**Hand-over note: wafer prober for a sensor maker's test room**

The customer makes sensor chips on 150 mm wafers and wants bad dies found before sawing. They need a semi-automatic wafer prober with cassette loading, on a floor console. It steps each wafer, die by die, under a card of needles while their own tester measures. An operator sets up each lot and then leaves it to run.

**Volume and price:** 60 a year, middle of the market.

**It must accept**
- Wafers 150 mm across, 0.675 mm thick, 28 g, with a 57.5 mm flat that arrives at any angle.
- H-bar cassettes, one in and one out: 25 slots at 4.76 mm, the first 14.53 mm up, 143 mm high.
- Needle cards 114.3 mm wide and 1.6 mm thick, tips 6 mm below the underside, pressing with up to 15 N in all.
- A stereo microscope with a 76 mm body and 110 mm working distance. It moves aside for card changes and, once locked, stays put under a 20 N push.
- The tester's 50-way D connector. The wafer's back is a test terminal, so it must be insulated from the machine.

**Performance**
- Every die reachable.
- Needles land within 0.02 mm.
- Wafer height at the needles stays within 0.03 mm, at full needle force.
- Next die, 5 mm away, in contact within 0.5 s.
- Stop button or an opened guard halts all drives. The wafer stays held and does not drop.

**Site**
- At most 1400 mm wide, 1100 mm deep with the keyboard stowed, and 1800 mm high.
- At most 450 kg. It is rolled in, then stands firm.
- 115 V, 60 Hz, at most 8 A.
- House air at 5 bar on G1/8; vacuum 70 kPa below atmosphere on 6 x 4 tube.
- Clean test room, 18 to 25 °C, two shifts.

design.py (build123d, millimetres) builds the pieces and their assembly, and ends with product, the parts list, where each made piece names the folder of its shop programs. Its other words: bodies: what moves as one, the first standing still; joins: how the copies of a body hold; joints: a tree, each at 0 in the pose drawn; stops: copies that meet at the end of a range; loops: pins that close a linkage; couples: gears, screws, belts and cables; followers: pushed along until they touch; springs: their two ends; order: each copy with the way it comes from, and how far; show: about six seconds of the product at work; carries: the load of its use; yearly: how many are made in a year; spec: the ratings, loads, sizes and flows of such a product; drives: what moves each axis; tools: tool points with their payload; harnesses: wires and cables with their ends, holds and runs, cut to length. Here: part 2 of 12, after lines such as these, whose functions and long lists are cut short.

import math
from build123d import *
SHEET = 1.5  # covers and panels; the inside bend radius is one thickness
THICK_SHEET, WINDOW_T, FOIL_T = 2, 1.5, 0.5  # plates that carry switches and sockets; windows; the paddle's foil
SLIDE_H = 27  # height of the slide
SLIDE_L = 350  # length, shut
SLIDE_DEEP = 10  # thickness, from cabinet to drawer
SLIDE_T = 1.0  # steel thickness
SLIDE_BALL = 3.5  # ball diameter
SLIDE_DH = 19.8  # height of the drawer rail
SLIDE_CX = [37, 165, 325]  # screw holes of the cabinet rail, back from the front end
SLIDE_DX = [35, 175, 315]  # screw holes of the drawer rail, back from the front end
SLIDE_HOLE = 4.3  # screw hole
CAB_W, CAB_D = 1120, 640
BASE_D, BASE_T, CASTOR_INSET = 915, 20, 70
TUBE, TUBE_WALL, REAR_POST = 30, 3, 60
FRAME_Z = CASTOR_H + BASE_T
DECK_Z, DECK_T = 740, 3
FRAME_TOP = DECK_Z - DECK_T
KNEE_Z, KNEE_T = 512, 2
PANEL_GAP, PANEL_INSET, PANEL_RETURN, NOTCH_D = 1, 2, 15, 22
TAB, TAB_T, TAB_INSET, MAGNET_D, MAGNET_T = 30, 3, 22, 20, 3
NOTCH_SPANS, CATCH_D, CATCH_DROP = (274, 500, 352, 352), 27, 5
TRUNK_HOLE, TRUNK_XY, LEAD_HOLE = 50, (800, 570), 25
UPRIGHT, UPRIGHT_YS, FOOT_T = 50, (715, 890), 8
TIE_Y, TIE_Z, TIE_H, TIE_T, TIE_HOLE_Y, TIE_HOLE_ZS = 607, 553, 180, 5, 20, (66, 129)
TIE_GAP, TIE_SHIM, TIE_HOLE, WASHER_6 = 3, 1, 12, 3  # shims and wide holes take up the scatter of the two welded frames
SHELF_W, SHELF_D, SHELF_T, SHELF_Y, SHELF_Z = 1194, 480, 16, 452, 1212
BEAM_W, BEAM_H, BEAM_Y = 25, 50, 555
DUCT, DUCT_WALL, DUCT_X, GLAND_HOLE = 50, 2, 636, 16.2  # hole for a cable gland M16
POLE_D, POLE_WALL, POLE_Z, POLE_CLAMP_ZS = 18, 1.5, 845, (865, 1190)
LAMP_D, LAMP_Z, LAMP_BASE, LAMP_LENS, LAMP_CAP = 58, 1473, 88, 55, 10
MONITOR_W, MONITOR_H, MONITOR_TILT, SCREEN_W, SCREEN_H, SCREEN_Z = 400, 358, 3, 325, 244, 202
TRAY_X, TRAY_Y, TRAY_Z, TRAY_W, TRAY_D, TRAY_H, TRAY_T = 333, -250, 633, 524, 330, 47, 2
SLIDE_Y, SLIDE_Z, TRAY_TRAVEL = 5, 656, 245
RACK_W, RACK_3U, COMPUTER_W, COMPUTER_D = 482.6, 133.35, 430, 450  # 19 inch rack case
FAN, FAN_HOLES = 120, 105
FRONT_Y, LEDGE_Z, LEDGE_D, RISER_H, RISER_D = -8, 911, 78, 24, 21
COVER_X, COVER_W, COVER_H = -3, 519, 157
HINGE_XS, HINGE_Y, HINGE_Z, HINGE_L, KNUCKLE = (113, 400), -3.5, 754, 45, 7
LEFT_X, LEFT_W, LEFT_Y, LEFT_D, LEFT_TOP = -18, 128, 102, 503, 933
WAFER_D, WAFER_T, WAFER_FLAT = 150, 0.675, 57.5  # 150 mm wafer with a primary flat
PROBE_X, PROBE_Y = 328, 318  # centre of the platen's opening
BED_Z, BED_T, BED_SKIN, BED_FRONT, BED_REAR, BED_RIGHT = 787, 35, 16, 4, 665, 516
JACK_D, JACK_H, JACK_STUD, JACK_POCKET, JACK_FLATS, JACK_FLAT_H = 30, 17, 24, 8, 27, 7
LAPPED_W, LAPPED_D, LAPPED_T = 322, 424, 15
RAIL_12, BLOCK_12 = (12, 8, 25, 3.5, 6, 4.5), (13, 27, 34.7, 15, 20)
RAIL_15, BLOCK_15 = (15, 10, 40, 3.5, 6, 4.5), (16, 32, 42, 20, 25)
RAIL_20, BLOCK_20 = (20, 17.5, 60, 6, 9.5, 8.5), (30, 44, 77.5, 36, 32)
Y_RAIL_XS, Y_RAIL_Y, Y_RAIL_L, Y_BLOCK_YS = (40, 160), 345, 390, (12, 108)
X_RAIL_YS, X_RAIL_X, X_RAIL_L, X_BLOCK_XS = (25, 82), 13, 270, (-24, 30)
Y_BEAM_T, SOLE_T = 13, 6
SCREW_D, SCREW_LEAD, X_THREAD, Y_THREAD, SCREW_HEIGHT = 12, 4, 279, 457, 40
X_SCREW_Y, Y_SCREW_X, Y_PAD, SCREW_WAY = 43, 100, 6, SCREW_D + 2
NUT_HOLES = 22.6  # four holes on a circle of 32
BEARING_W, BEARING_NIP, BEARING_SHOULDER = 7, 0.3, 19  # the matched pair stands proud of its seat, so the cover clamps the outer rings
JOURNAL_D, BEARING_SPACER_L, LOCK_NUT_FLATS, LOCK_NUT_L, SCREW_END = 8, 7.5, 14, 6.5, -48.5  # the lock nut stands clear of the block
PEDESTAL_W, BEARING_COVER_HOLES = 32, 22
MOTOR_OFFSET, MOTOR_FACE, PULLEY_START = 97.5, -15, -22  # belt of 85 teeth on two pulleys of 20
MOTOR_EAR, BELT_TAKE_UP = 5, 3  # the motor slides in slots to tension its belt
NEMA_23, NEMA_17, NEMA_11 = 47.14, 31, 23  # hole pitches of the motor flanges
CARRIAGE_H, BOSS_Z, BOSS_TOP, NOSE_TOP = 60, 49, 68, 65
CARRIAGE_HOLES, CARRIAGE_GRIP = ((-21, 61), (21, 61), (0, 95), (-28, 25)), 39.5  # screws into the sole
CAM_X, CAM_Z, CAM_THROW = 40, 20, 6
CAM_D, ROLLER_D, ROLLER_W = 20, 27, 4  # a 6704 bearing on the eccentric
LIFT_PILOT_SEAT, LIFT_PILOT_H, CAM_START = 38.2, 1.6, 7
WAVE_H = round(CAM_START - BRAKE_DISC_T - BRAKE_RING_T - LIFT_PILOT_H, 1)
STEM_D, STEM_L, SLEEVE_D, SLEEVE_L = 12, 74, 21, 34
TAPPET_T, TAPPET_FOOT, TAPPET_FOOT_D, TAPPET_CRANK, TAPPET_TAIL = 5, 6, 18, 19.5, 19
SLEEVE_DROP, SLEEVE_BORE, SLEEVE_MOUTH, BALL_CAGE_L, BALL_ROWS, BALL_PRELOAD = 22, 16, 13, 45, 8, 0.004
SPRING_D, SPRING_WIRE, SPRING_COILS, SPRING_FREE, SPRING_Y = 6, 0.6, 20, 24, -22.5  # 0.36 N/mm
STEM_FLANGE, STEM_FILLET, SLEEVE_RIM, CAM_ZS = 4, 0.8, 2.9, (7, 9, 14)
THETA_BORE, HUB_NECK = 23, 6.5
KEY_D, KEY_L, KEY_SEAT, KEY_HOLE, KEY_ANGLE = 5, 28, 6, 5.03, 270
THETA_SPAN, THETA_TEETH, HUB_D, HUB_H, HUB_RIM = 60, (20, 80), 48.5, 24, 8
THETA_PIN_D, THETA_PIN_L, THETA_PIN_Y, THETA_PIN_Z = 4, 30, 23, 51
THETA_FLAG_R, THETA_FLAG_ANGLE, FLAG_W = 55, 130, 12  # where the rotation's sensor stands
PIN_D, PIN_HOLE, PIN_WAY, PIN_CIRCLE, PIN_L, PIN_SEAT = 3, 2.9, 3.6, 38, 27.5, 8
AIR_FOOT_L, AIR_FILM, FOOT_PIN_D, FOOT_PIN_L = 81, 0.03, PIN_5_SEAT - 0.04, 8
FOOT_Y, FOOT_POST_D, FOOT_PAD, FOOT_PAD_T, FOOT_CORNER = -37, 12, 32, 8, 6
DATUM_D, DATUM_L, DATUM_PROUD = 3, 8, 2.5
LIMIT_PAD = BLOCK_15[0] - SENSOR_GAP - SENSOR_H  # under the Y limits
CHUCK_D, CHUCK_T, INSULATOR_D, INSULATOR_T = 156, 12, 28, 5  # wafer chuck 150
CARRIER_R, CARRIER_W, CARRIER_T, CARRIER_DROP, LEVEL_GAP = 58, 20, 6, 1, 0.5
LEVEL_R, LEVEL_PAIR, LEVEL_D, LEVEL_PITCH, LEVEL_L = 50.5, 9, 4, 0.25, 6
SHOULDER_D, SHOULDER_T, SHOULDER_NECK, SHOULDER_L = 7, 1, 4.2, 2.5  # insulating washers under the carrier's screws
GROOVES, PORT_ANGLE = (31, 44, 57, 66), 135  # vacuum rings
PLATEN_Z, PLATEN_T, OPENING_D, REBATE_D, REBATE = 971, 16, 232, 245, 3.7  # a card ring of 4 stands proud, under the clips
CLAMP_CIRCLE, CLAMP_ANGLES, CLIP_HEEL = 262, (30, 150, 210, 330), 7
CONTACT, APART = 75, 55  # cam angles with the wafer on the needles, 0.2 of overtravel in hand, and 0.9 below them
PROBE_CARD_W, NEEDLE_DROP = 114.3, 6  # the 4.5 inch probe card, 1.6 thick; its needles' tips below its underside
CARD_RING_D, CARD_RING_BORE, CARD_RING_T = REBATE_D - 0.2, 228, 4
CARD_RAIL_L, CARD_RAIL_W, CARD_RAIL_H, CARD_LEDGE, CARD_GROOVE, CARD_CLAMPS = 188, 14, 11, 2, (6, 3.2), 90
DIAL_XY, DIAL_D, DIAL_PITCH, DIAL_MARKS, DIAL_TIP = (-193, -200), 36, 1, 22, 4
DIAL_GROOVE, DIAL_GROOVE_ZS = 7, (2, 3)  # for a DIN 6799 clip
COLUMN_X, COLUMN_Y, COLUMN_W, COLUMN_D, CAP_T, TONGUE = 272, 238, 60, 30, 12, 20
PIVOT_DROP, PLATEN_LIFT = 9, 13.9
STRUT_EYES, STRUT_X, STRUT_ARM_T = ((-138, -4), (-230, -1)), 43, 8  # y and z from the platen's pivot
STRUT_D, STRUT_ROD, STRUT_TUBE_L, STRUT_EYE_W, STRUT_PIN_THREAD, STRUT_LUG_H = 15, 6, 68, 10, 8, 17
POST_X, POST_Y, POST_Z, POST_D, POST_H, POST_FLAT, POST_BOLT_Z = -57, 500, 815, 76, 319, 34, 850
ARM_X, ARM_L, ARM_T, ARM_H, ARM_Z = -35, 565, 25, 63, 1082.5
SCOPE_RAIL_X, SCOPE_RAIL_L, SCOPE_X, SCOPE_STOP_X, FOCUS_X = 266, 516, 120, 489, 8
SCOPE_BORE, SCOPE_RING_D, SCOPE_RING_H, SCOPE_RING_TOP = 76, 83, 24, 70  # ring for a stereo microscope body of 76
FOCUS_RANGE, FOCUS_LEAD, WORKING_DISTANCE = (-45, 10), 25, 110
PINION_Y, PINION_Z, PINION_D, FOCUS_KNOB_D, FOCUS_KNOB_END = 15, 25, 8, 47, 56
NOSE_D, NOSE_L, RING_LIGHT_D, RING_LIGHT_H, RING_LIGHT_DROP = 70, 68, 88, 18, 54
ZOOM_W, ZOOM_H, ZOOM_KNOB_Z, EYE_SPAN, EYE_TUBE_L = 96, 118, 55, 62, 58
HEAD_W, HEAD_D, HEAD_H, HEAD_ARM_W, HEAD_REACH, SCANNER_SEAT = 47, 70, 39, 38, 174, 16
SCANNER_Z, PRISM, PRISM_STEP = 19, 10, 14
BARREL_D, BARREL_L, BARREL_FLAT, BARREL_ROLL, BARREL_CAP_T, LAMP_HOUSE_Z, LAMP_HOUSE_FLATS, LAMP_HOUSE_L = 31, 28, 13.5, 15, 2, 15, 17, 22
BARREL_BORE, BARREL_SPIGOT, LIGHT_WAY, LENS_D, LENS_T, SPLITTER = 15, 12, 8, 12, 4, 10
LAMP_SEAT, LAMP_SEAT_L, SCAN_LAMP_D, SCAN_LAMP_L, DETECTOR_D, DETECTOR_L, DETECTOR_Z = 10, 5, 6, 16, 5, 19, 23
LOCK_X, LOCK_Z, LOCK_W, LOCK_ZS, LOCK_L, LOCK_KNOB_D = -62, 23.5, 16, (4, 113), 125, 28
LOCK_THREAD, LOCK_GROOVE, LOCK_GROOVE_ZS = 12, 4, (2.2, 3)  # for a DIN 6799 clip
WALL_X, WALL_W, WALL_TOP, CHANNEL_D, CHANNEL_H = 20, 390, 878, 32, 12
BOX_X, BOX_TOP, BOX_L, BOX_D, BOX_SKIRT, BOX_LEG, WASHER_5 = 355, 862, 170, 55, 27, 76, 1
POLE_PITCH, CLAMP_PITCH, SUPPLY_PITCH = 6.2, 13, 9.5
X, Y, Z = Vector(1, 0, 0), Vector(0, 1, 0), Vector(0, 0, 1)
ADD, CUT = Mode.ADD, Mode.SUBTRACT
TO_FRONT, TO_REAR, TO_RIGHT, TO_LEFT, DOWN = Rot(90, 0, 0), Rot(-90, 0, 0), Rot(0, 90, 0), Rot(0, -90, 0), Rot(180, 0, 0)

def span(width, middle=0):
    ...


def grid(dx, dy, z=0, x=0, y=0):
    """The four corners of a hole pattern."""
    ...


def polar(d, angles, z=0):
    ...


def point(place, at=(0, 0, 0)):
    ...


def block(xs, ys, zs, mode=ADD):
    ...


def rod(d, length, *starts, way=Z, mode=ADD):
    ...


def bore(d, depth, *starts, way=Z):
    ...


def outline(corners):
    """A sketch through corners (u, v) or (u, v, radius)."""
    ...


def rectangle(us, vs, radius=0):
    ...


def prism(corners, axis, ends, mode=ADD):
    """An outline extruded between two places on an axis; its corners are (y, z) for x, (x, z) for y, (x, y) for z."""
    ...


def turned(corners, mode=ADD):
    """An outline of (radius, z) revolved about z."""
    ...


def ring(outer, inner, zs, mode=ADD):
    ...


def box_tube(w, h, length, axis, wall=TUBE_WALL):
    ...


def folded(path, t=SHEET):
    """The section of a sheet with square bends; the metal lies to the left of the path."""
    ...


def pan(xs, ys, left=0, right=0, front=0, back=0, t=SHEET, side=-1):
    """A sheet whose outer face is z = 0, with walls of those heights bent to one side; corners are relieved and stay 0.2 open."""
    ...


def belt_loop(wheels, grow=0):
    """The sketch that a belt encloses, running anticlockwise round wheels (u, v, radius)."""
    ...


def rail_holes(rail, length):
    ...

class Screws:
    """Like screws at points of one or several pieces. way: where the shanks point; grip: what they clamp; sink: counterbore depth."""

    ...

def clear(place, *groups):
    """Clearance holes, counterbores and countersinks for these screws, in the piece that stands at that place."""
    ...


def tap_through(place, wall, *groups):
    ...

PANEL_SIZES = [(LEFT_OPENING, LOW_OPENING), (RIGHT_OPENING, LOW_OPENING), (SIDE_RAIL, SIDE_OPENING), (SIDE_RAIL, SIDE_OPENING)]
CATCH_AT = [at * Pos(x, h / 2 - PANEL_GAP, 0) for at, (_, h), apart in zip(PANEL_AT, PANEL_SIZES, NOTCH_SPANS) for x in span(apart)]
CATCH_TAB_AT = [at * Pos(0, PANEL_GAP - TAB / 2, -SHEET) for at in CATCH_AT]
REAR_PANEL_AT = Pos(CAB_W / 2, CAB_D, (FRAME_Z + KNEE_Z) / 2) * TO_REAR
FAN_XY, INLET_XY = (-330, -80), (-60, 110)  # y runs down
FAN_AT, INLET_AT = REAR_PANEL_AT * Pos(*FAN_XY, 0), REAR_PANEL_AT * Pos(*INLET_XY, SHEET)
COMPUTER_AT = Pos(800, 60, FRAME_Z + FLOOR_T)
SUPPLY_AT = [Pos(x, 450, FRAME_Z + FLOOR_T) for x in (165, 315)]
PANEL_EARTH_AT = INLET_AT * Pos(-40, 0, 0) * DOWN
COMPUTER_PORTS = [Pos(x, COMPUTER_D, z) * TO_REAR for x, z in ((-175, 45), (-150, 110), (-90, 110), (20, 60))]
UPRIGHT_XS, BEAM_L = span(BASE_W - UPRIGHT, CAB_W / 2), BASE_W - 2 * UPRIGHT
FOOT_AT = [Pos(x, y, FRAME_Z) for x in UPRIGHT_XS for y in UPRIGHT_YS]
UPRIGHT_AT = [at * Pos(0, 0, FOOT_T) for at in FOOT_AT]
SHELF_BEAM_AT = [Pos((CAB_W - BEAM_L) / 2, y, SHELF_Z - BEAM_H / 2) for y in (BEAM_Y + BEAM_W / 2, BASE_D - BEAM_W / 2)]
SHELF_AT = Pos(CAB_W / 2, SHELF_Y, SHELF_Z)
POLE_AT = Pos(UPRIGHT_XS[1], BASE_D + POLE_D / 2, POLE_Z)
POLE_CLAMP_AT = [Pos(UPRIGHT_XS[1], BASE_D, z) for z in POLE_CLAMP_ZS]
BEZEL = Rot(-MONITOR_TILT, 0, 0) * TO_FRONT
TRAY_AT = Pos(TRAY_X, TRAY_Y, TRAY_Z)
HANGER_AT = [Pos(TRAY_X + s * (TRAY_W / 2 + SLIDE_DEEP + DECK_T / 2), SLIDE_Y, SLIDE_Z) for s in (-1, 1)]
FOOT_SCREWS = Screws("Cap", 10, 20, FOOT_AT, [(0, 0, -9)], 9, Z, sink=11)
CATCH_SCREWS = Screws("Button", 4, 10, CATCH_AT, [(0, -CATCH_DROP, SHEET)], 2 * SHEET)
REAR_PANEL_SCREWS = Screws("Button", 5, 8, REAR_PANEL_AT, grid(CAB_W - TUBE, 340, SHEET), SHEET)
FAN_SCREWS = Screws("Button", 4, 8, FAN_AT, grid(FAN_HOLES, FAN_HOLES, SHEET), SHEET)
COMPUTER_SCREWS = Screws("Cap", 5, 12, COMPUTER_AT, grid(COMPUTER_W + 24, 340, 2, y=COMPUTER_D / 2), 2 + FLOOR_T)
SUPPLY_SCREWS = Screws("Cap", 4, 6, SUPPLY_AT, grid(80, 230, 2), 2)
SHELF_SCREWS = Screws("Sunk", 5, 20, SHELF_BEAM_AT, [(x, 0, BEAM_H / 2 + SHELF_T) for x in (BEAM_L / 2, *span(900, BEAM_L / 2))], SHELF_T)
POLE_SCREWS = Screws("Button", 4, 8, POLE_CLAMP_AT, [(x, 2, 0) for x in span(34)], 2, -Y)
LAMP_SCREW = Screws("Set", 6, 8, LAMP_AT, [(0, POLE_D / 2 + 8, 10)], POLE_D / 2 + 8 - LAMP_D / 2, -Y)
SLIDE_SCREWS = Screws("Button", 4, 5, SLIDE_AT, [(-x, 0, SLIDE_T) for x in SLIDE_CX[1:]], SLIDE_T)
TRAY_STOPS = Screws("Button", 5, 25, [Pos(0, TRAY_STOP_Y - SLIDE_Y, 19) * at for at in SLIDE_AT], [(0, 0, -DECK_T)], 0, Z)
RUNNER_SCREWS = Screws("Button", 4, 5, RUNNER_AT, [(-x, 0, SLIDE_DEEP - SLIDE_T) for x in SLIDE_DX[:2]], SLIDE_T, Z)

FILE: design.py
def make_switch_plate():
    with BuildPart() as plate:
        prism(rectangle(span(DUCT), span(DUCT), 3), "z", (-THICK_SHEET, 0))
        block(span(22), span(30), (-THICK_SHEET, 0), CUT)
    return plate.part


def snap_body(w, h, depth, panel):
    """The body of a unit that snaps into a cut-out, with a barb on two sides behind the panel."""
    block(span(w - 0.2), span(h - 0.2), (-depth, 0))
    prism([(-w / 2 - 0.4, -panel), (w / 2 + 0.4, -panel), (w / 2 - 0.2, -panel - 4), (0.2 - w / 2, -panel - 4)], "y", span(h / 2))


def tabs(width, length, *roots):
    """Flat terminals on a unit's back."""
    for x, y, z in roots:
        block(span(width, x), span(0.8, y), (z - length, z))


def header(mouth, pins, pitch=2):
    """A JST PH or XH header of a bought unit; the plug comes out along the z of its mouth."""
    with Locations(mouth):
        block(span(pitch * (pins + 1) + 1.6), span(2.35 * pitch + 1.5), (-3.5 * pitch, 0))
        block(span(pitch * (pins + 1)), span(2.35 * pitch), (-2.5 * pitch, 0), CUT)


def make_mains_switch():
    with BuildPart() as switch:
        prism(rectangle(span(28), span(36), 2), "z", (0, 2))
        snap_body(22, 30, 25, 2)
        tabs(4.8, 8, *grid(11, 12, -25))
    return switch.part


def make_mains_rocker():
    with BuildPart() as rocker:
        prism([(-12, 2), (12, 2), (12, 3), (0, 4), (-12, 7)], "x", span(15))
    return rocker.part


def make_panel(opening, notches):
    w, h = (size - 2 * PANEL_GAP for size in opening)
    with BuildPart() as panel:
        pan(span(w), (-opening[1] / 2, h / 2), left=PANEL_RETURN, right=PANEL_RETURN)  # it stands on the sill
        bore(NOTCH_D, SHEET, *[(x, h / 2, -SHEET) for x in span(notches)])  # under the catches
    return panel.part


def make_left_panel():
    return make_panel(PANEL_SIZES[0], NOTCH_SPANS[0])


def make_right_panel():
    return make_panel(PANEL_SIZES[1], NOTCH_SPANS[1])


def make_side_panel():
    return make_panel(PANEL_SIZES[2], NOTCH_SPANS[2])


def make_panel_tab():
    with BuildPart() as tab:
        block(span(TAB), span(TAB), (-TAB_T, 0))
    return tab.part


def make_catch_tab():  # tab and panel are bare where they meet, which earths the panel
    with BuildPart() as tab:
        block(span(TAB), span(TAB), (-TAB_T, 0))
        tap_through(CATCH_TAB_AT, TAB_T, CATCH_SCREWS)
    return tab.part


def make_panel_catch():  # it clamps the notch's rim, so a panel comes off only with a key
    with BuildPart() as catch:
        rod(CATCH_D, SHEET)
        block(span(CATCH_D), (0, CATCH_D), (0, SHEET), CUT)
        clear(CATCH_AT, CATCH_SCREWS)
    return catch.part


def make_panel_magnet():
    with BuildPart() as magnet:
        rod(MAGNET_D, MAGNET_T)
    return magnet.part


def make_rear_panel():
    with BuildPart() as panel:
        with BuildSketch():
            RectangleRounded(CAB_W - 8, KNEE_Z - FRAME_Z - 10, 4)
            with Locations(FAN_XY), GridLocations(48, 9, 2, 10):
                SlotOverall(43, 5, mode=CUT)
            with Locations((230, 60)), GridLocations(110, 14, 3, 8):  # air outlet behind the computer
                SlotOverall(90, 5, mode=CUT)
            with Locations(INLET_XY):
                Rectangle(28, 48, mode=CUT)
        extrude(amount=SHEET)
        bore(TRUNK_HOLE, SHEET, *[point(REAR_PANEL_AT.inverse() * at) for at in PANEL_GROMMET_AT], way=-Z)
        bore(5, SHEET, point(REAR_PANEL_AT.inverse() * PANEL_EARTH_AT), way=-Z)
        clear(REAR_PANEL_AT, REAR_PANEL_SCREWS, FAN_SCREWS)
    return panel.part


def make_fan():
    with BuildPart() as fan:
        prism(rectangle(span(FAN), span(FAN), 6), "z", (-25, 0))
        ring(FAN - 4, 44, (-25, 0), CUT)
        with Locations((0, 0, -12.5)), PolarLocations(40, 7):
            Box(37, 24, 1.5, rotation=(40, 0, 0))
        tap_through(FAN_AT, 25, FAN_SCREWS)
    return fan.part


def make_mains_inlet():
    with BuildPart() as inlet:
        prism(rectangle(span(32), span(52), 3), "z", (0, 2))
        snap_body(28, 48, 30, SHEET)
        tabs(4.8, 8, (-7, -12, -30), (7, -12, -30), (0, 12, -30))
        prism([(-12, -18), (12, -18), (12, -6), (7, -1), (-7, -1), (-12, -6)], "z", (-15, 2), CUT)
    return inlet.part


def make_computer():
    with BuildPart() as case:
        block(span(COMPUTER_W), (0, COMPUTER_D), (0, RACK_3U))
        block(span(RACK_W), (0, 3), (0, RACK_3U))
        block(span(COMPUTER_W + 44), (30, COMPUTER_D - 30), (0, 2))
        with Locations((-90, 0, RACK_3U / 2)), GridLocations(12, 1, 16, 1):
            Box(5, 4, 90, mode=CUT)
        block((50, 198), (0, 2), (70, 112), CUT)
        for port, (w, h, depth) in zip(COMPUTER_PORTS, ((25.4, 17.4, 18), (16.4, 8.4, 13), (31.6, 15.4, 7), (31.6, 15.4, 7))):
            with Locations(port):
                block(span(w), span(h), (-depth, 0), CUT)
                block(span(w / 2), span(2), (-depth, -0.5))
        clear(COMPUTER_AT, COMPUTER_SCREWS)
    return case.part


def make_supply():
    with BuildPart() as case:
        block(span(115), span(215), (0, 50))
        block(span(100), span(245), (0, 2))
        block(span(90), (-107.5, -92), (22, 50), CUT)  # terminal shelf
        with Locations((0, -100, 27)), GridLocations(SUPPLY_PITCH, 1, 10, 1):
            Box(1.2, 15, 10)
        block(span(90), (-107.5, -92), (32, 33))  # finger guard
        with Locations((0, 15, 50)), GridLocations(1, 12, 1, 13):
            Box(85, 4, 2, mode=CUT)
        clear(SUPPLY_AT, SUPPLY_SCREWS)
    return case.part


def make_upright_foot():
    with BuildPart() as foot:
        prism(rectangle(span(UPRIGHT), span(UPRIGHT), 4), "z", (0, FOOT_T))
        tap_through(FOOT_AT, FOOT_T, FOOT_SCREWS)
    return foot.part


def make_upright():
    with BuildPart() as upright:
        box_tube(UPRIGHT, UPRIGHT, SHELF_Z - FRAME_Z - FOOT_T, "z")
    return upright.part


def make_lamp_upright():
    with BuildPart() as upright:
        add(make_upright())
        tap_through(UPRIGHT_AT[3], TUBE_WALL, POLE_SCREWS)
    return upright.part


def make_tie_plate():
    with BuildPart() as plate:
        prism(rectangle((0, BASE_D - TIE_Y), (0, TIE_H), 2), "x", span(TIE_T))
        bore(TIE_HOLE, TIE_T, *[(-TIE_T / 2, TIE_HOLE_Y, z) for z in TIE_HOLE_ZS], way=X)
    return plate.part


def make_tie_shim():  # as many are pushed in from the front as fill the gap
    with BuildPart() as shim:
        prism(rectangle((-18, 9), (TIE_HOLE_ZS[0] - 15, TIE_HOLE_ZS[1] + 15), 2), "x", span(TIE_SHIM))
        for z in TIE_HOLE_ZS:
            prism(rectangle((-4, 15), span(7, z), 3), "x", span(TIE_SHIM), CUT)
    return shim.part


def make_shelf_beam():
    with BuildPart() as beam:
        box_tube(BEAM_W, BEAM_H, BEAM_L, "x")
        tap_through(SHELF_BEAM_AT, TUBE_WALL, SHELF_SCREWS)
    return beam.part


def make_shelf_arm():
    with BuildPart() as arm:
        box_tube(BEAM_W, BEAM_H, BASE_D - BEAM_Y - 2 * BEAM_W, "y")
    return arm.part


def make_top_shelf():
    pole = point(SHELF_AT.inverse() * POLE_AT)
    with BuildPart() as shelf:
        prism(rectangle(span(SHELF_W), (0, SHELF_D), 8), "z", (0, SHELF_T))
        prism(rectangle(span(POLE_D + 2, pole.X), (pole.Y - POLE_D / 2 - 1, SHELF_D + 20), 8), "z", (0, SHELF_T), CUT)
        clear(SHELF_AT, SHELF_SCREWS)
    return shelf.part


def make_cable_loop():
    with BuildPart() as loop:
        wheels = [(0, -11, 8), (0, -27, 2.5)]
        extrude(Plane.XZ * belt_loop(wheels, 1), 1.8, both=True)
        extrude(Plane.XZ * belt_loop(wheels), 1.8, both=True, mode=CUT)
        block(span(16), span(16), (-3, 0))
    return loop.part


def make_lamp_pole():
    with BuildPart() as pole:
        ring(POLE_D, POLE_D - 2 * POLE_WALL, (0, LAMP_Z - POLE_Z + 20))
    return pole.part


def make_pole_bush():
    with BuildPart() as bush:
        ring(POLE_D, 10, (-2, 0))
        ring(POLE_D - 2.8, 10, (0, 8))
    return bush.part


def make_pole_clamp():
    r = POLE_D / 2
    with BuildPart() as clamp:
        block(span(46), (0, 2), span(14))
        block(span(POLE_D + 4), (0, r), span(14))
        rod(POLE_D + 4, 14, (0, r, -7))
        block(span(POLE_D), (-2, r), span(14), CUT)
        bore(POLE_D, 14, (0, r, -7))
        clear(POLE_CLAMP_AT, POLE_SCREWS)
    return clamp.part


def make_lamp_base():
    socket = POLE_D / 2 + 0.05
    with BuildPart() as base:
        turned([(socket, 0), (LAMP_D / 2, 0, 4), (LAMP_D / 2, LAMP_BASE), (0, LAMP_BASE), (0, 20), (socket, 20)])
        bore(LAMP_SCREW.d, LAMP_D / 2, (0, 0, 10), way=Y)
    return base.part


def make_lamp_lens():
    with BuildPart() as lens:
        ring(LAMP_D, LAMP_D - 6, (0, LAMP_LENS))
    return lens.part


def make_lamp_cap():
    with BuildPart() as cap:
        turned([(0, 0), (LAMP_D / 2, 0), (LAMP_D / 2, LAMP_CAP, 3), (0, LAMP_CAP)])
    return cap.part


def make_monitor_case():
    # Sections of the tube's housing: depth, half width below and above, bottom, top, corner radius.
    rows = [(44, 192, 192, 24, 346, 14), (120, 184, 160, 12, 318, 30), (210, 168, 128, 10, 280, 36), (310, 150, 108, 10, 258, 36), (375, 128, 84, 12, 236, 36)]
    half = MONITOR_W / 2
    with BuildPart() as case:
        loft([Plane.XZ.offset(-y) * outline([(-low, z0, r / 2), (low, z0, r / 2), (high, z1, r), (-high, z1, r)]) for y, low, high, z0, z1, r in rows])
        with BuildSketch(Plane(BEZEL)) as bezel:
            with BuildLine():
                Polyline((half, 21), (half, MONITOR_H), (-half, MONITOR_H), (-half, 21))
                ThreePointArc((-half, 21), (0, 3), (half, 21))
            make_face()
            fillet(bezel.vertices(), 7)
        extrude(amount=-46)
        prism(rectangle(span(250), (30, 345), 30), "z", (0, 30))  # plinth
        loft([Plane(BEZEL).offset(z) * outline(rectangle(span(SCREEN_W + g), span(SCREEN_H + g, SCREEN_Z), 3)) for z, g in ((0.5, 10), (-6, 0))], mode=CUT)
        with Locations(BEZEL):
            rod(20, 2, (104, 38, 0))
            rod(11, 2, (-16, 41, 0), (-29, 29, 0), (-3, 29, 0), (-16, 17, 0), (20, 38, 0))
        with Locations((0, 375, 150)), GridLocations(12, 1, 11, 1):  # vents
            Box(4, 6, 100, mode=CUT)
        rod(11, 14, *[(x, 370, 50) for x in span(50)], way=Y)  # bushes of the two leads
    return case.part


def make_monitor_screen():
    with BuildPart() as screen:
        prism(rectangle(span(SCREEN_W), span(SCREEN_H), 3), "z", (0, 2))
    return screen.part


def make_tray_hanger():
    rail, top = FRAME_TOP - TUBE - SLIDE_Z, FRAME_TOP - SLIDE_Z
    with BuildPart() as hanger:
        prism([(0, -18, 3), (SLIDE_L, -18, 3), (SLIDE_L, top), (TUBE - SLIDE_Y, top), (TUBE - SLIDE_Y, rail), (0, rail)], "x", span(DECK_T))
        tap_through(HANGER_AT, DECK_T, SLIDE_SCREWS, TRAY_STOPS)
    return hanger.part


def slide_helper(height, web, lip, turned, back, front):
    low = min(web, lip)
    with BuildPart() as rail:
        with BuildSketch(Plane.YZ.offset(back)):
            with Locations((0, low)):
                Rectangle(height, abs(lip - web), align=(Align.CENTER, Align.MIN))
            with Locations((0, low + (SLIDE_T if web < lip else -SLIDE_T))):
                Rectangle(height - 2 * SLIDE_T - 2 * turned, abs(lip - web), align=(Align.CENTER, Align.MIN), mode=Mode.SUBTRACT)
            with Locations((0, (web + lip) / 2)):
                Rectangle(height - 2 * SLIDE_T, abs(lip - web) - 2 * SLIDE_T, mode=Mode.SUBTRACT)  # the edges turn in over the balls
        extrude(amount=front - back)
        fillet(rail.edges().filter_by(Axis.X).group_by(Axis.Z)[0 if web < lip else -1], SLIDE_T)
    return rail.part


def make_slide_cabinet_rail():
    with BuildPart() as rail:
        add(slide_helper(SLIDE_H, 0, SLIDE_DEEP - 0.8, 1.5, -SLIDE_L, 0))
        with Locations(*[Location((-SLIDE_L / 2, s * (SLIDE_H + SLIDE_DH - 2 * SLIDE_T) / 4, 5.8), (0, 90, 0)) for s in (-1, 1)]):
            Cylinder(SLIDE_BALL / 2, SLIDE_L + 1, mode=Mode.SUBTRACT)  # the balls' tracks
        with Locations(*[Location((-0.14 * SLIDE_L, s * (SLIDE_H + SLIDE_DH - 2 * SLIDE_T) / 4, 5.8), (0, 90, 0)) for s in (-1, 1)]):
            Cylinder(SLIDE_BALL / 2, 0.25 * SLIDE_L)
        with Locations((-SLIDE_L + SLIDE_T / 2, 0, 0)):
            Box(SLIDE_T, SLIDE_H / 3, SLIDE_DEEP - 2, align=(Align.CENTER, Align.CENTER, Align.MIN))  # the stop at the back
        with Locations(*[(-x, 0, SLIDE_T) for x in SLIDE_CX]):
            Hole(SLIDE_HOLE / 2)
        with BuildSketch():
            with Locations(*[(-x - 16, 0) for x in SLIDE_CX[:2]]):
                SlotOverall(10, SLIDE_HOLE, rotation=90)
        extrude(amount=SLIDE_T, mode=Mode.SUBTRACT)  # to set the height
    return rail.part


def make_slide_drawer_rail():
    with BuildPart() as rail:
        add(slide_helper(SLIDE_DH, SLIDE_DEEP, 3.2, 0, 3 - SLIDE_L, 0))
        with Locations(*[Location((-SLIDE_L / 2, s * (SLIDE_H + SLIDE_DH - 2 * SLIDE_T) / 4, 5.8), (0, 90, 0)) for s in (-1, 1)]):
            Cylinder(SLIDE_BALL / 2 + 0.05, SLIDE_L + 1, mode=Mode.SUBTRACT)
        with Locations(*[(-x, 0, SLIDE_DEEP) for x in SLIDE_DX]):
            Hole(SLIDE_HOLE / 2)
    return rail.part


def make_keyboard_tray():
    half, rim, lip, bend = TRAY_W / 2, 18, 17, 2 * TRAY_T
    with BuildPart() as tray:
        prism(folded([(rim - half, TRAY_H), (-half, TRAY_H), (-half, 0), (half, 0), (half, TRAY_H), (half - rim, TRAY_H)], TRAY_T), "y", (bend, TRAY_D - bend))
        prism(folded([(0, lip), (0, 0), (TRAY_D, 0), (TRAY_D, TRAY_H)], TRAY_T), "x", span(TRAY_W - 2 * bend))
        for s in (-1, 1):  # ears that close the rims at the front
            prism([(s * u, v, r) for u, v, r in folded([(half - rim, 0), (half, 0), (half, 10)], TRAY_T)], "z", (lip + 0.5, TRAY_H - bend - 1))
        bore(16, TRAY_T, (-110, TRAY_D - TRAY_T, TRAY_H - 6), way=Y)  # keyboard lead
        tap_through(TRAY_AT, TRAY_T, RUNNER_SCREWS)
    return tray.part


def make_keyboard():
    key, slope = 19, 5
    with BuildPart() as board:
        prism([(0, 0), (225, 0), (225, 40, 4), (54, 25), (0, 19, 6)], "x", span(470))
        with BuildSketch(Plane(Pos(0, 54, 24.5) * Rot(slope, 0, 0))):
            for x, columns, y, rows in ((-78, 15, 66, 4), (-78, 15, 128, 1), (104, 3, 85, 2), (104, 3, 128, 1), (104, 3, 18, 1), (182, 4, 56, 5), (-192, 3, 18, 1), (26, 4, 18, 1)):
                with Locations((x, y)), GridLocations(key, key, columns, rows):
                    Rectangle(key - 4, key - 4)
            with Locations((-88, 18)):
                Rectangle(8 * key - 6, key - 4)
        extrude(amount=8)
    return board.part


# ================================================================ Stage: places

BED_AT = Pos(0, 0, BED_Z)
MOUNT_XYS, WASHER_8 = [(44, 55), (480, 55), (44, 592), (570, 592)], 1.6
MOUNT_AT = [Pos(x, y, DECK_Z) for x, y in MOUNT_XYS]
MOUNT_SEAT = JACK_POCKET - BED_T
LAPPED_AT = Pos(351, 308, BED_Z)
Y_RAIL_AT = [Pos(x, Y_RAIL_Y, BED_Z) * Rot(0, 0, 90) for x in Y_RAIL_XS]
Y_BLOCK_AT = [Pos(x, PROBE_Y + y, BED_Z) * Rot(0, 0, 90) for x in Y_RAIL_XS for y in Y_BLOCK_YS]
Y_BEAM_AT = Pos(PROBE_X, PROBE_Y, BED_Z + BLOCK_15[0])  # the stage's pieces have their origin on the chuck's axis
BEAM_TOP = Y_BEAM_AT * Pos(0, 0, Y_BEAM_T)
X_RAIL_AT = [BEAM_TOP * Pos(X_RAIL_X, y, 0) for y in X_RAIL_YS]
X_BLOCK_AT = [BEAM_TOP * Pos(x, y, 0) for y in X_RAIL_YS for x in X_BLOCK_XS]
# Pairs of pins locate the left Y rail, the front X rail, and the beam on the left blocks; the other rails and the screws are run in to these
DATUM_AT = [Y_RAIL_AT[0] * Pos(x, (RAIL_15[0] + DATUM_D) / 2, DATUM_PROUD - DATUM_L) for x in span(360)]
DATUM_AT += [X_RAIL_AT[0] * Pos(x, -(RAIL_12[0] + DATUM_D) / 2, DATUM_PROUD - DATUM_L) for x in span(225)]
DATUM_AT += [at * Pos(0, -(BLOCK_15[1] + DATUM_D) / 2, BLOCK_15[0] - DATUM_PROUD) for at in Y_BLOCK_AT[:2]]
SOLE_AT = BEAM_TOP * Pos(0, 0, BLOCK_12[0])
CARRIAGE_AT = SOLE_AT * Pos(0, 0, SOLE_T)

# Each screw drive, X then Y: origin on the fixed bearing's shoulder, z along the thread, x toward the motor, y up.
DRIVE_AT = [BEAM_TOP * Plane((-125, X_SCREW_Y, SCREW_HEIGHT), Y, X).location, Plane((Y_SCREW_X, 615, BED_Z + Y_PAD + SCREW_HEIGHT), X, -Y).location]
TAIL_AT = [at * Pos(0, 0, length) for at, length in zip(DRIVE_AT, (X_THREAD, Y_THREAD))]
BALL_NUT_AT = [at * Pos(0, 0, z) for at, z in zip(DRIVE_AT, (93, 217))]  # the flange's seat
BLOCK_BACK, LOCK_NUT_SEAT = MOTOR_FACE - MOTOR_EAR, -2 * BEARING_W - BEARING_SPACER_L
LOCK_NUT_THREAD = (LOCK_NUT_SEAT - LOCK_NUT_L - 0.5, LOCK_NUT_SEAT + 2)
FIXED_BEARING_AT = [at * Pos(0, 0, -k * BEARING_W) for at in DRIVE_AT for k in (1, 2)]
BEARING_SPACER_AT = [at * Pos(0, 0, LOCK_NUT_SEAT) for at in DRIVE_AT]
LOCK_NUT_AT = [at * Pos(0, 0, -LOCK_NUT_L) for at in BEARING_SPACER_AT]
STAGE_MOTOR_AT = [at * Pos(MOTOR_OFFSET, 0, MOTOR_FACE) * Rot(0, 0, 90) * DOWN for at in DRIVE_AT]
STAGE_PULLEY_AT = [at * place for at in DRIVE_AT for place in (Pos(0, 0, SCREW_END) * Rot(0, 0, 90), Pos(MOTOR_OFFSET, 0, PULLEY_START) * Rot(0, 0, 90) * DOWN)]
STAGE_BELT_AT = [at * Pos(0, 0, PULLEY_START - 13.25) for at in DRIVE_AT]
LIMIT_AT = [BEAM_TOP * Pos(x, 58, 0) * Rot(0, 0, turn) for x, turn in ((-108, 0), (129, 180))] + [Pos(68, y, BED_Z + LIMIT_PAD) * Rot(0, 0, turn) for y, turn in ((176, 90), (526, -90))]

Z_MOTOR_AT = CARRIAGE_AT * Pos(CAM_X, 5, CAM_Z) * TO_REAR
CAM_AT = Z_MOTOR_AT * Pos(0, 0, CAM_START)  # flush with the shaft's end
WAVE_WASHER_AT = Z_MOTOR_AT * Pos(0, 0, LIFT_PILOT_H)
BRAKE_RING_AT = WAVE_WASHER_AT * Pos(0, 0, WAVE_H) * Rot(0, 0, -90)
ROLLER_AT = CAM_AT * Pos(-CAM_THROW, 0, CAM_ZS[1])
TAPPET_AT = CARRIAGE_AT * Pos(0, 0, CAM_Z + ROLLER_D / 2 - TAPPET_CRANK)  # at half stroke
STEM_AT = TAPPET_AT * Pos(0, 0, TAPPET_FOOT)
INSULATOR_AT = STEM_AT * Pos(0, 0, STEM_L)
CARRIER_AT = INSULATOR_AT * Pos(0, 0, INSULATOR_T)
CHUCK_AT = CARRIER_AT * Pos(0, 0, CARRIER_DROP)
WAFER_AT = CHUCK_AT * Pos(0, 0, CHUCK_T)
SLEEVE_AT, HUB_AT = CARRIAGE_AT * Pos(0, 0, BOSS_Z), CARRIAGE_AT * Pos(0, 0, BOSS_TOP)
BALL_CAGE_AT = SLEEVE_AT * Pos(0, 0, 1 + CAM_THROW / 2 - SLEEVE_DROP)
KEY_AT = CHUCK_AT * Pos(*polar(PIN_CIRCLE, [KEY_ANGLE], KEY_SEAT - KEY_L)[0])
SENSOR_BLOCK_AT = CARRIAGE_AT * Pos(-19, 5, 0)
# The spring pulls the chuck down, and turns it with 0.1 N m against key, belt and gears, so that their play stays on one side
SPRING_ENDS = [point(CARRIAGE_AT, (-38, SPRING_Y, 3.5)), point(TAPPET_AT, (0, SPRING_Y, TAPPET_FOOT / 2))]
SPRING_AT = Plane(SPRING_ENDS[0], z_dir=SPRING_ENDS[1] - SPRING_ENDS[0]).location * Pos(0, 0, 1.5)
SPRING_L = round((SPRING_ENDS[1] - SPRING_ENDS[0]).length - 3, 1)
THETA_BELT_AT = HUB_AT * Pos(0, 0, HUB_H - 4.5)
THETA_FLAG_AT = HUB_AT * Rot(0, 0, THETA_FLAG_ANGLE) * Pos(0, 0, HUB_NECK - SHEET)
PIN_ANGLES = (90, 210, 330)
ARM_END_AT = [CARRIER_AT * Rot(0, 0, turn) * Pos(LEVEL_R, 0, CARRIER_T) for turn in PIN_ANGLES]
LEVELLING_SCREW_AT = [at * Pos(0, LEVEL_PAIR / 2, 0) for at in ARM_END_AT]
SHOULDER_WASHER_AT = [CARRIER_AT * Pos(*p) for p in polar(20, PIN_ANGLES, SHOULDER_L)]
LIFT_PIN_AT = [HUB_AT * Pos(*p) for p in polar(PIN_CIRCLE, PIN_ANGLES, HUB_H - PIN_SEAT)]
THETA_MOTOR_AT = CARRIAGE_AT * Pos(0, THETA_SPAN, CARRIAGE_H)

THETA_PIN_AT = CARRIAGE_AT * Pos(0, THETA_PIN_Y, THETA_PIN_Z)
THETA_PULLEY_AT, IDLER_AT = (HUB_AT * Pos(0, y, HUB_H - 16) for y in (THETA_SPAN, -THETA_SPAN))
NOSE_AT = CARRIAGE_AT * Pos(0, -THETA_SPAN, NOSE_TOP)
AIR_FOOT_AT = Pos(PROBE_X, PROBE_Y + FOOT_Y, BED_Z + LAPPED_T + AIR_FILM + AIR_FOOT_L)
AIR_JET_AT = AIR_FOOT_AT * Pos(0, 0, -AIR_FOOT_L)
# The carriage's left stop is its bearing block; buffers stop it at the right, and the beam at front and rear
BUFFER_AT = [at * Pos(0, y, -2) * DOWN for at, y in zip(TAIL_AT, (-17, -24))] + [Pos(58, PROBE_Y + COLUMN_Y - COLUMN_D / 2, BED_Z + 22.5) * TO_FRONT]
BARB_AT = [CHUCK_AT * Rot(0, 0, PORT_ANGLE) * Pos(CHUCK_D / 2 - 0.5, 0, CHUCK_T / 2) * TO_RIGHT, AIR_FOOT_AT * Pos(-5, 0, -8) * TO_LEFT]

MOUNT_SCREWS = Screws("Cap", 8, 12, MOUNT_AT, [(0, 0, -DECK_T - WASHER_8)], DECK_T + WASHER_8, Z)
LAPPED_SCREWS = Screws("Cap", 6, 16, LAPPED_AT, grid(LAPPED_W - 24, LAPPED_D - 24, 7), 7, sink=8)
Y_RAIL_SCREWS = Screws("Cap", 3, 12, Y_RAIL_AT, rail_holes(RAIL_15, Y_RAIL_L), 5.5)
X_RAIL_SCREWS = Screws("Cap", 3, 10, X_RAIL_AT, rail_holes(RAIL_12, X_RAIL_L), 3.5)
Y_BLOCK_SCREWS = Screws("Cap", 3, 12, Y_BLOCK_AT, grid(*BLOCK_15[3:], BLOCK_15[0] + 8.5), 8.5, sink=4.5)
X_BLOCK_SCREWS = Screws("Cap", 3, 6, X_BLOCK_AT, grid(*BLOCK_12[3:], BLOCK_12[0] + 2.8), 2.8, sink=3.2)
BEARING_BLOCK_SCREWS = Screws("Cap", 4, 16, DRIVE_AT, [(x, 8 - SCREW_HEIGHT, -8) for x in span(42)], 8, -Y)
BEARING_COVER_SCREWS = Screws("Sunk", 3, 8, DRIVE_AT, grid(BEARING_COVER_HOLES, BEARING_COVER_HOLES, THICK_SHEET), THICK_SHEET)
TAIL_BLOCK_SCREWS = Screws("Cap", 4, 16, TAIL_AT, [(x, 8 - SCREW_HEIGHT, 5) for x in span(42)], 8, -Y)
BALL_NUT_SCREWS = Screws("Cap", 4, 16, BALL_NUT_AT, grid(NUT_HOLES, NUT_HOLES, -6), 6, Z, sink=4)
NUT_BRACKET_H = Y_PAD + SCREW_HEIGHT - BLOCK_15[0] - Y_BEAM_T
NUT_BRACKET_SCREWS = Screws("Cap", 4, 16, BALL_NUT_AT[1], [(x, 8 - NUT_BRACKET_H, z) for x in span(48) for z in (7, 23)], 8, -Y)
STAGE_MOTOR_SCREWS = Screws("Cap", 4, 14, STAGE_MOTOR_AT, grid(NEMA_23, NEMA_23, -5), 5, Z)
MOTOR_NUT_AT = [at * Pos(*p) for at in STAGE_MOTOR_AT for p in grid(NEMA_23, NEMA_23, MOTOR_EAR)]
STAGE_PULLEY_SCREWS = Screws("Set", 3, 4, STAGE_PULLEY_AT, [(6.675, 0, 3.5)], -1, -X)
LOCK_NUT_SCREWS = Screws("Set", 3, 3, LOCK_NUT_AT, [(0, LOCK_NUT_FLATS / 2, LOCK_NUT_L / 2)], 0, -Y)
LIMIT_SCREWS = Screws("Cap", 3, 10, LIMIT_AT, [(x, 0, 4) for x in span(14)], 4)
CARRIAGE_SCREWS = Screws("Cap", 4, 45, CARRIAGE_AT, [(x, y, CARRIAGE_GRIP) for x, y in CARRIAGE_HOLES], CARRIAGE_GRIP, sink=CARRIAGE_H - CARRIAGE_GRIP)
Z_MOTOR_SCREWS = Screws("Cap", 4, 8, Z_MOTOR_AT, grid(NEMA_23, NEMA_23, -4), 4, Z)
CAM_SCREW = Screws("Set", 3, 4, CAM_AT, [(6.675, 0, 3.5)], -1, -X)
AIR_FOOT_SCREW = Screws("Set", 4, 6, CARRIAGE_AT, [(-6 - FOOT_PIN_D / 2, FOOT_Y, BOSS_Z + 3.5)], -1, X)
TAPPET_SCREWS = Screws("Cap", 3, 12, TAPPET_AT, [(x, 0, 0) for x in span(6.4)], TAPPET_FOOT, Z)
SPRING_POSTS = [Screws("Cap", 3, length, Pos(end), [(0, -3.5, 0)], free, Y) for end, length, free in zip(SPRING_ENDS, (40, 12), (31, 7))]
SENSOR_BLOCK_SCREWS = Screws("Cap", 3, 20, SENSOR_BLOCK_AT, [(-12, -14, 40), (-3.5, -14, 20)], 14, Y)
CARRIER_SCREWS = Screws("Button", 3, 12, SHOULDER_WASHER_AT, [(0, 0, SHOULDER_T)], SHOULDER_T + SHOULDER_L + INSULATOR_T)
CHUCK_SCREWS = Screws("Cap", 3, 8, ARM_END_AT, [(0, -LEVEL_PAIR / 2, 3.5)], 3.5, sink=3.5)  # each locks the levelling screw beside it
THETA_MOTOR_SCREWS = Screws("Button", 3, 8, THETA_MOTOR_AT, [(0, y, 2) for y in span(36)], 2)
THETA_FLAG_SCREWS = Screws("Button", 3, 8, THETA_FLAG_AT, [(20.5, y, 0) for y in span(7)], SHEET, Z)
THETA_PULLEY_SCREW = Screws("Set", 3, 4, THETA_PULLEY_AT, [(6, 0, 3.5)], -2, -X)

# ================================================================ Platen, microscope arm and prober covers: places

PLATEN_AT = Pos(PROBE_X, PROBE_Y, PLATEN_Z)
# The card holder: a ring in the rebate, and two rails that hang from it. A rail's origin is under the card's edge
CARD_RING_AT = PLATEN_AT * Pos(0, 0, PLATEN_T - REBATE)
CARD_SEAT_Z = round(point(WAFER_AT).Z + WAFER_T + CAM_THROW * math.sin(math.radians(CONTACT)) + NEEDLE_DROP, 1)
CARD_EDGE, CARD_RAIL_YS, CARD_DROP = PROBE_CARD_W / 2 + 0.15, (-CARD_GROOVE[0], CARD_RAIL_W - CARD_GROOVE[0]), point(CARD_RING_AT).Z - CARD_SEAT_Z
CARD_RAIL_AT = [Pos(PROBE_X, PROBE_Y, CARD_SEAT_Z) * Rot(0, 0, turn) * Pos(0, CARD_EDGE, 0) for turn in (0, 180)]
CLIP_SLOPE = (CARD_RING_T - REBATE) / ((CLAMP_CIRCLE - CARD_RING_D) / 2 + CLIP_HEEL)  # a clip's heel lies on the platen, its toe on the ring
CLAMP_AT = [PLATEN_AT * Rot(0, 0, turn + 180) * Pos(-CLAMP_CIRCLE / 2, 0, PLATEN_T) for turn in CLAMP_ANGLES]
CLIP_AT = [at * Pos(0, 0, CLIP_HEEL * CLIP_SLOPE) * Rot(0, -math.degrees(CLIP_SLOPE), 0) for at in CLAMP_AT]
THUMB_SCREW_AT = [at * Pos(0, 0, SHEET + (CLIP_HEEL + 6) * CLIP_SLOPE) for at in CLAMP_AT]
CARD_CLAMP_SPOTS = [(x, -2.5, CARD_RAIL_H) for x in span(CARD_CLAMPS)]  # with no card their tips stop 1 above the seat
THUMB_SCREW_AT += [at * Pos(*spot) for at in CARD_RAIL_AT for spot in CARD_CLAMP_SPOTS]
DIAL_AT = PLATEN_AT * Pos(*DIAL_XY, -DIAL_TIP)
DIAL_CLIP_AT = DIAL_AT * Pos(0, 0, DIAL_GROOVE_ZS[1] - 0.9)
REST_POST_AT = Pos(PROBE_X + DIAL_XY[0], PROBE_Y + DIAL_XY[1], BED_Z)
COLUMN_AT = [Pos(PROBE_X + s * COLUMN_X, PROBE_Y + COLUMN_Y, BED_Z) for s in (-1, 1)]
COLUMN_H = PLATEN_Z + PLATEN_T - CAP_T - BED_Z
CAP_AT = [at * Pos(0, 0, COLUMN_H) for at in COLUMN_AT]
LUG_AT = [at * Pos(0, 0, PLATEN_Z - PIVOT_DROP - BED_Z) for at in COLUMN_AT]  # on the pivot
# The gas spring lies near dead centre under the shut platen (3 N m against its 16) and holds it open with 24 N m
STRUT_ENDS = [point(LUG_AT[0], (STRUT_X, y, z)) for y, z in STRUT_EYES]
STRUT_AT = [Plane(end, X, other - end).location for end, other in (STRUT_ENDS, STRUT_ENDS[::-1])]
STRUT_PIN_AT = [Pos(end - X * STRUT_EYE_W / 2) * TO_RIGHT for end in STRUT_ENDS]
STRUT_ARM_AT = LUG_AT[0] * Plane((COLUMN_W / 2, 0, 0), Y, X).location
STRUT_LUG_AT = LUG_AT[0] * Pos(STRUT_X - STRUT_EYE_W / 2, STRUT_EYES[1][0], PIVOT_DROP)
LOCATOR_AT = PLATEN_AT * Pos(0, 203, PLATEN_T - 8)

POST_AT = Pos(POST_X, POST_Y, POST_Z)
POST_BRACKET_AT = Pos(POST_X, POST_Y + POST_FLAT, BED_Z)
POST_WASHER_AT = Pos(POST_X, POST_Y - POST_FLAT, POST_BOLT_Z) * TO_FRONT
POST_DOWEL_AT = Pos(POST_X, POST_Y + POST_FLAT - 10, POST_BOLT_Z + 22) * TO_REAR
ARM_AT = Pos(ARM_X, POST_Y, ARM_Z)
# On the arm's face x runs along the rail, y up and z to the front.
SCOPE_RAIL_AT, SCOPE_AT, SCOPE_STOP_AT = (Pos(x, POST_Y - ARM_T / 2, ARM_Z) * TO_FRONT for x in (SCOPE_RAIL_X, SCOPE_X, SCOPE_STOP_X))
RAIL_CAP_AT = [SCOPE_RAIL_AT * Pos(x, 0, RAIL_20[1] - 2.5) for x, _, _ in rail_holes(RAIL_20, SCOPE_RAIL_L)[:-1]]
BRACKET_FACE = 62
FOCUS_AT = SCOPE_AT * Pos(FOCUS_X, 0, BRACKET_FACE)
FOCUS_KNOB_AT = FOCUS_AT * Pos(0, PINION_Y, PINION_Z) * TO_RIGHT
SCOPE_REACH = POST_Y - ARM_T / 2 - BRACKET_FACE - PROBE_Y
MICROSCOPE_AT = Pos(SCOPE_X + FOCUS_X, PROBE_Y, ARM_Z + SCOPE_RING_TOP)  # its shoulder lies on the ring
EYE_TUBES = [Pos(x, -21, ZOOM_H - 20) * Rot(45, 0, 0) for x in span(EYE_SPAN)]
EYEPIECE_AT = [MICROSCOPE_AT * at * Pos(0, 0, EYE_TUBE_L) for at in EYE_TUBES]
ZOOM_KNOB_AT = [MICROSCOPE_AT * Pos(0, 8, ZOOM_KNOB_Z) * turn * Pos(0, 0, ZOOM_W / 2) for turn in (TO_LEFT, TO_RIGHT)]
RING_LIGHT_AT = MICROSCOPE_AT * Pos(0, 0, -RING_LIGHT_DROP - RING_LIGHT_H / 2)
RING_LIGHT_LEAD = Rot(0, 0, 145) * Pos(RING_LIGHT_D / 2 + 3, 0, 0) * TO_RIGHT
IN_FOCUS = CARD_SEAT_Z - NEEDLE_DROP + WORKING_DISTANCE + NOSE_L - point(MICROSCOPE_AT).Z
LOCK_AT = SCOPE_AT * Pos(LOCK_X, LOCK_Z, 0)
LOCK_CLIP_AT = LOCK_AT * Pos(0, 0, LOCK_GROOVE_ZS[1] - 0.7)
BUMPER_AT = SCOPE_AT * Pos(39, 0, 0)

HEAD_STAND_AT, HEAD_AT = Pos(289.5, 60, BED_Z), Pos(326.5, 34, 925)
HEAD_LID_AT, MIRROR_AT = HEAD_AT * Pos(0, 0, HEAD_H), HEAD_AT * Pos(0, HEAD_REACH - 6, HEAD_H)
BARREL_AT, PRISM_AT = HEAD_AT * Pos(0, 0, SCANNER_Z) * TO_FRONT * Rot(0, 0, BARREL_ROLL), HEAD_AT * Pos(0, 51, SCANNER_Z)
# The splitter sends the lamp's light through lens, prism and mirror to the wafer, and lets what comes back through to the detector
BARREL_CAP_AT, LENS_AT, SPLITTER_AT = (BARREL_AT * Pos(0, 0, z) for z in (BARREL_L, 1 - BARREL_SPIGOT, LAMP_HOUSE_Z - SPLITTER / 2))
LAMP_HOUSE_AT = BARREL_AT * Pos(-BARREL_FLAT, 0, LAMP_HOUSE_Z) * TO_LEFT
SCAN_LAMP_AT, DETECTOR_AT = LAMP_HOUSE_AT * Pos(0, 0, LAMP_HOUSE_L), BARREL_AT * Pos(0, DETECTOR_D / 2 - DETECTOR_L, DETECTOR_Z) * TO_FRONT
FOLD_MIRROR_AT = MIRROR_AT * Pos(0, 1.3, -5.3) * Rot(135, 0, 0)

COVER_AT = Pos(COVER_X, FRONT_Y, LEDGE_Z)  # the ledge's front left corner
HINGE_AT = [Pos(x, HINGE_Y, HINGE_Z) for x in HINGE_XS]
OVERLAY = 0.8
ROTATION_PLATE_AT, START_PLATE_AT, READOUT_AT = COVER_AT * Pos(46, 44, 0), COVER_AT * Pos(451, 24, 0), COVER_AT * Pos(451, 58, 0)
ROTATION_BUTTONS, START_BUTTONS, DONE_LAMP = [(x, 6, 0) for x in span(25)], [(x, 0, 0) for x in span(32)], (-14, -15, 0)
BUTTON_AT = [at * Pos(*p) * Pos(0, 0, OVERLAY) for at, points in ((ROTATION_PLATE_AT, ROTATION_BUTTONS), (START_PLATE_AT, START_BUTTONS)) for p in points]
DONE_LAMP_AT = ROTATION_PLATE_AT * Pos(*DONE_LAMP)
LEFT_COVER_AT = Pos(LEFT_X, LEFT_Y, LEFT_TOP)
COVER_PILLAR_AT = Pos(70, 592, BED_Z)
WALL_AT = Pos(WALL_X, BED_REAR, WALL_TOP)
BOX_AT = Pos(BOX_X, BED_REAR + 2, BOX_TOP)
BOX_ROTARY_AT, BOX_TOGGLE_AT = ([BOX_AT * Pos(x, 38, 0) for x in span(apart)] for apart in (102, 52))
TESTER_SOCKET_AT = BOX_AT * Pos(17, 2, -57) * TO_REAR
AIR_INLET_AT, VACUUM_INLET_AT = (Pos(x, BED_REAR + 2, 860) * TO_REAR for x in (240, 220))
EDGE_JACK_AT, INKER_JACK_AT = (Pos(x, BED_REAR + THICK_SHEET, 832) * TO_REAR for x in (252, 230))
CHUCK_JACK_AT, LIGHT_JACK_AT = (Pos(0, 0, -28) * at for at in (EDGE_JACK_AT, INKER_JACK_AT))

CARD_RAIL_SCREWS = Screws("Sunk", 4, 10, CARD_RAIL_AT, [(x, sum(CARD_RAIL_YS) / 2, CARD_DROP + CARD_RING_T) for x in span(CARD_RAIL_L - CARD_RAIL_W)], CARD_RING_T)
LUG_SCREWS = Screws("Cap", 4, 16, LUG_AT, [(x, y, PIVOT_DROP + 8) for x, y in ((-24, -54), (0, -71), (24, -54))], 8, sink=8)
COLUMN_SCREWS = Screws("Cap", 6, 30, COLUMN_AT, [(x, 0, -BED_SKIN) for x in span(40)], BED_SKIN, Z, sink=BED_T - BED_SKIN)
STRUT_ARM_SCREWS = Screws("Cap", 6, 20, STRUT_ARM_AT, [(0, y, STRUT_ARM_T) for y in (-42, -92)], STRUT_ARM_T)
STRUT_LUG_SCREWS = Screws("Cap", 5, 25, STRUT_LUG_AT, [(-7, y, -STRUT_LUG_H) for y in span(20)], STRUT_LUG_H, Z)
CAP_SCREWS = Screws("Cap", 4, 16, CAP_AT, [(x, 9, 7) for x in span(48)], 7, sink=5)
REST_POST_SCREW = Screws("Cap", 6, 30, REST_POST_AT, [(0, 0, -BED_SKIN)], BED_SKIN, Z, sink=BED_T - BED_SKIN)
DIAL_SCREW = Screws("Button", 6, 10, DIAL_AT, [(0, 0, DIAL_TIP + PLATEN_T - 1)], 0)
POST_BRACKET_SCREWS = Screws("Cap", 8, 35, POST_BRACKET_AT, [(64, y, -BED_SKIN) for y in (12, 38)], BED_SKIN, Z, sink=BED_T - BED_SKIN)
POST_BOLT = Screws("Cap", 10, 90, POST_WASHER_AT, [(0, 0, 3)], 3 + 2 * POST_FLAT, sink=7)
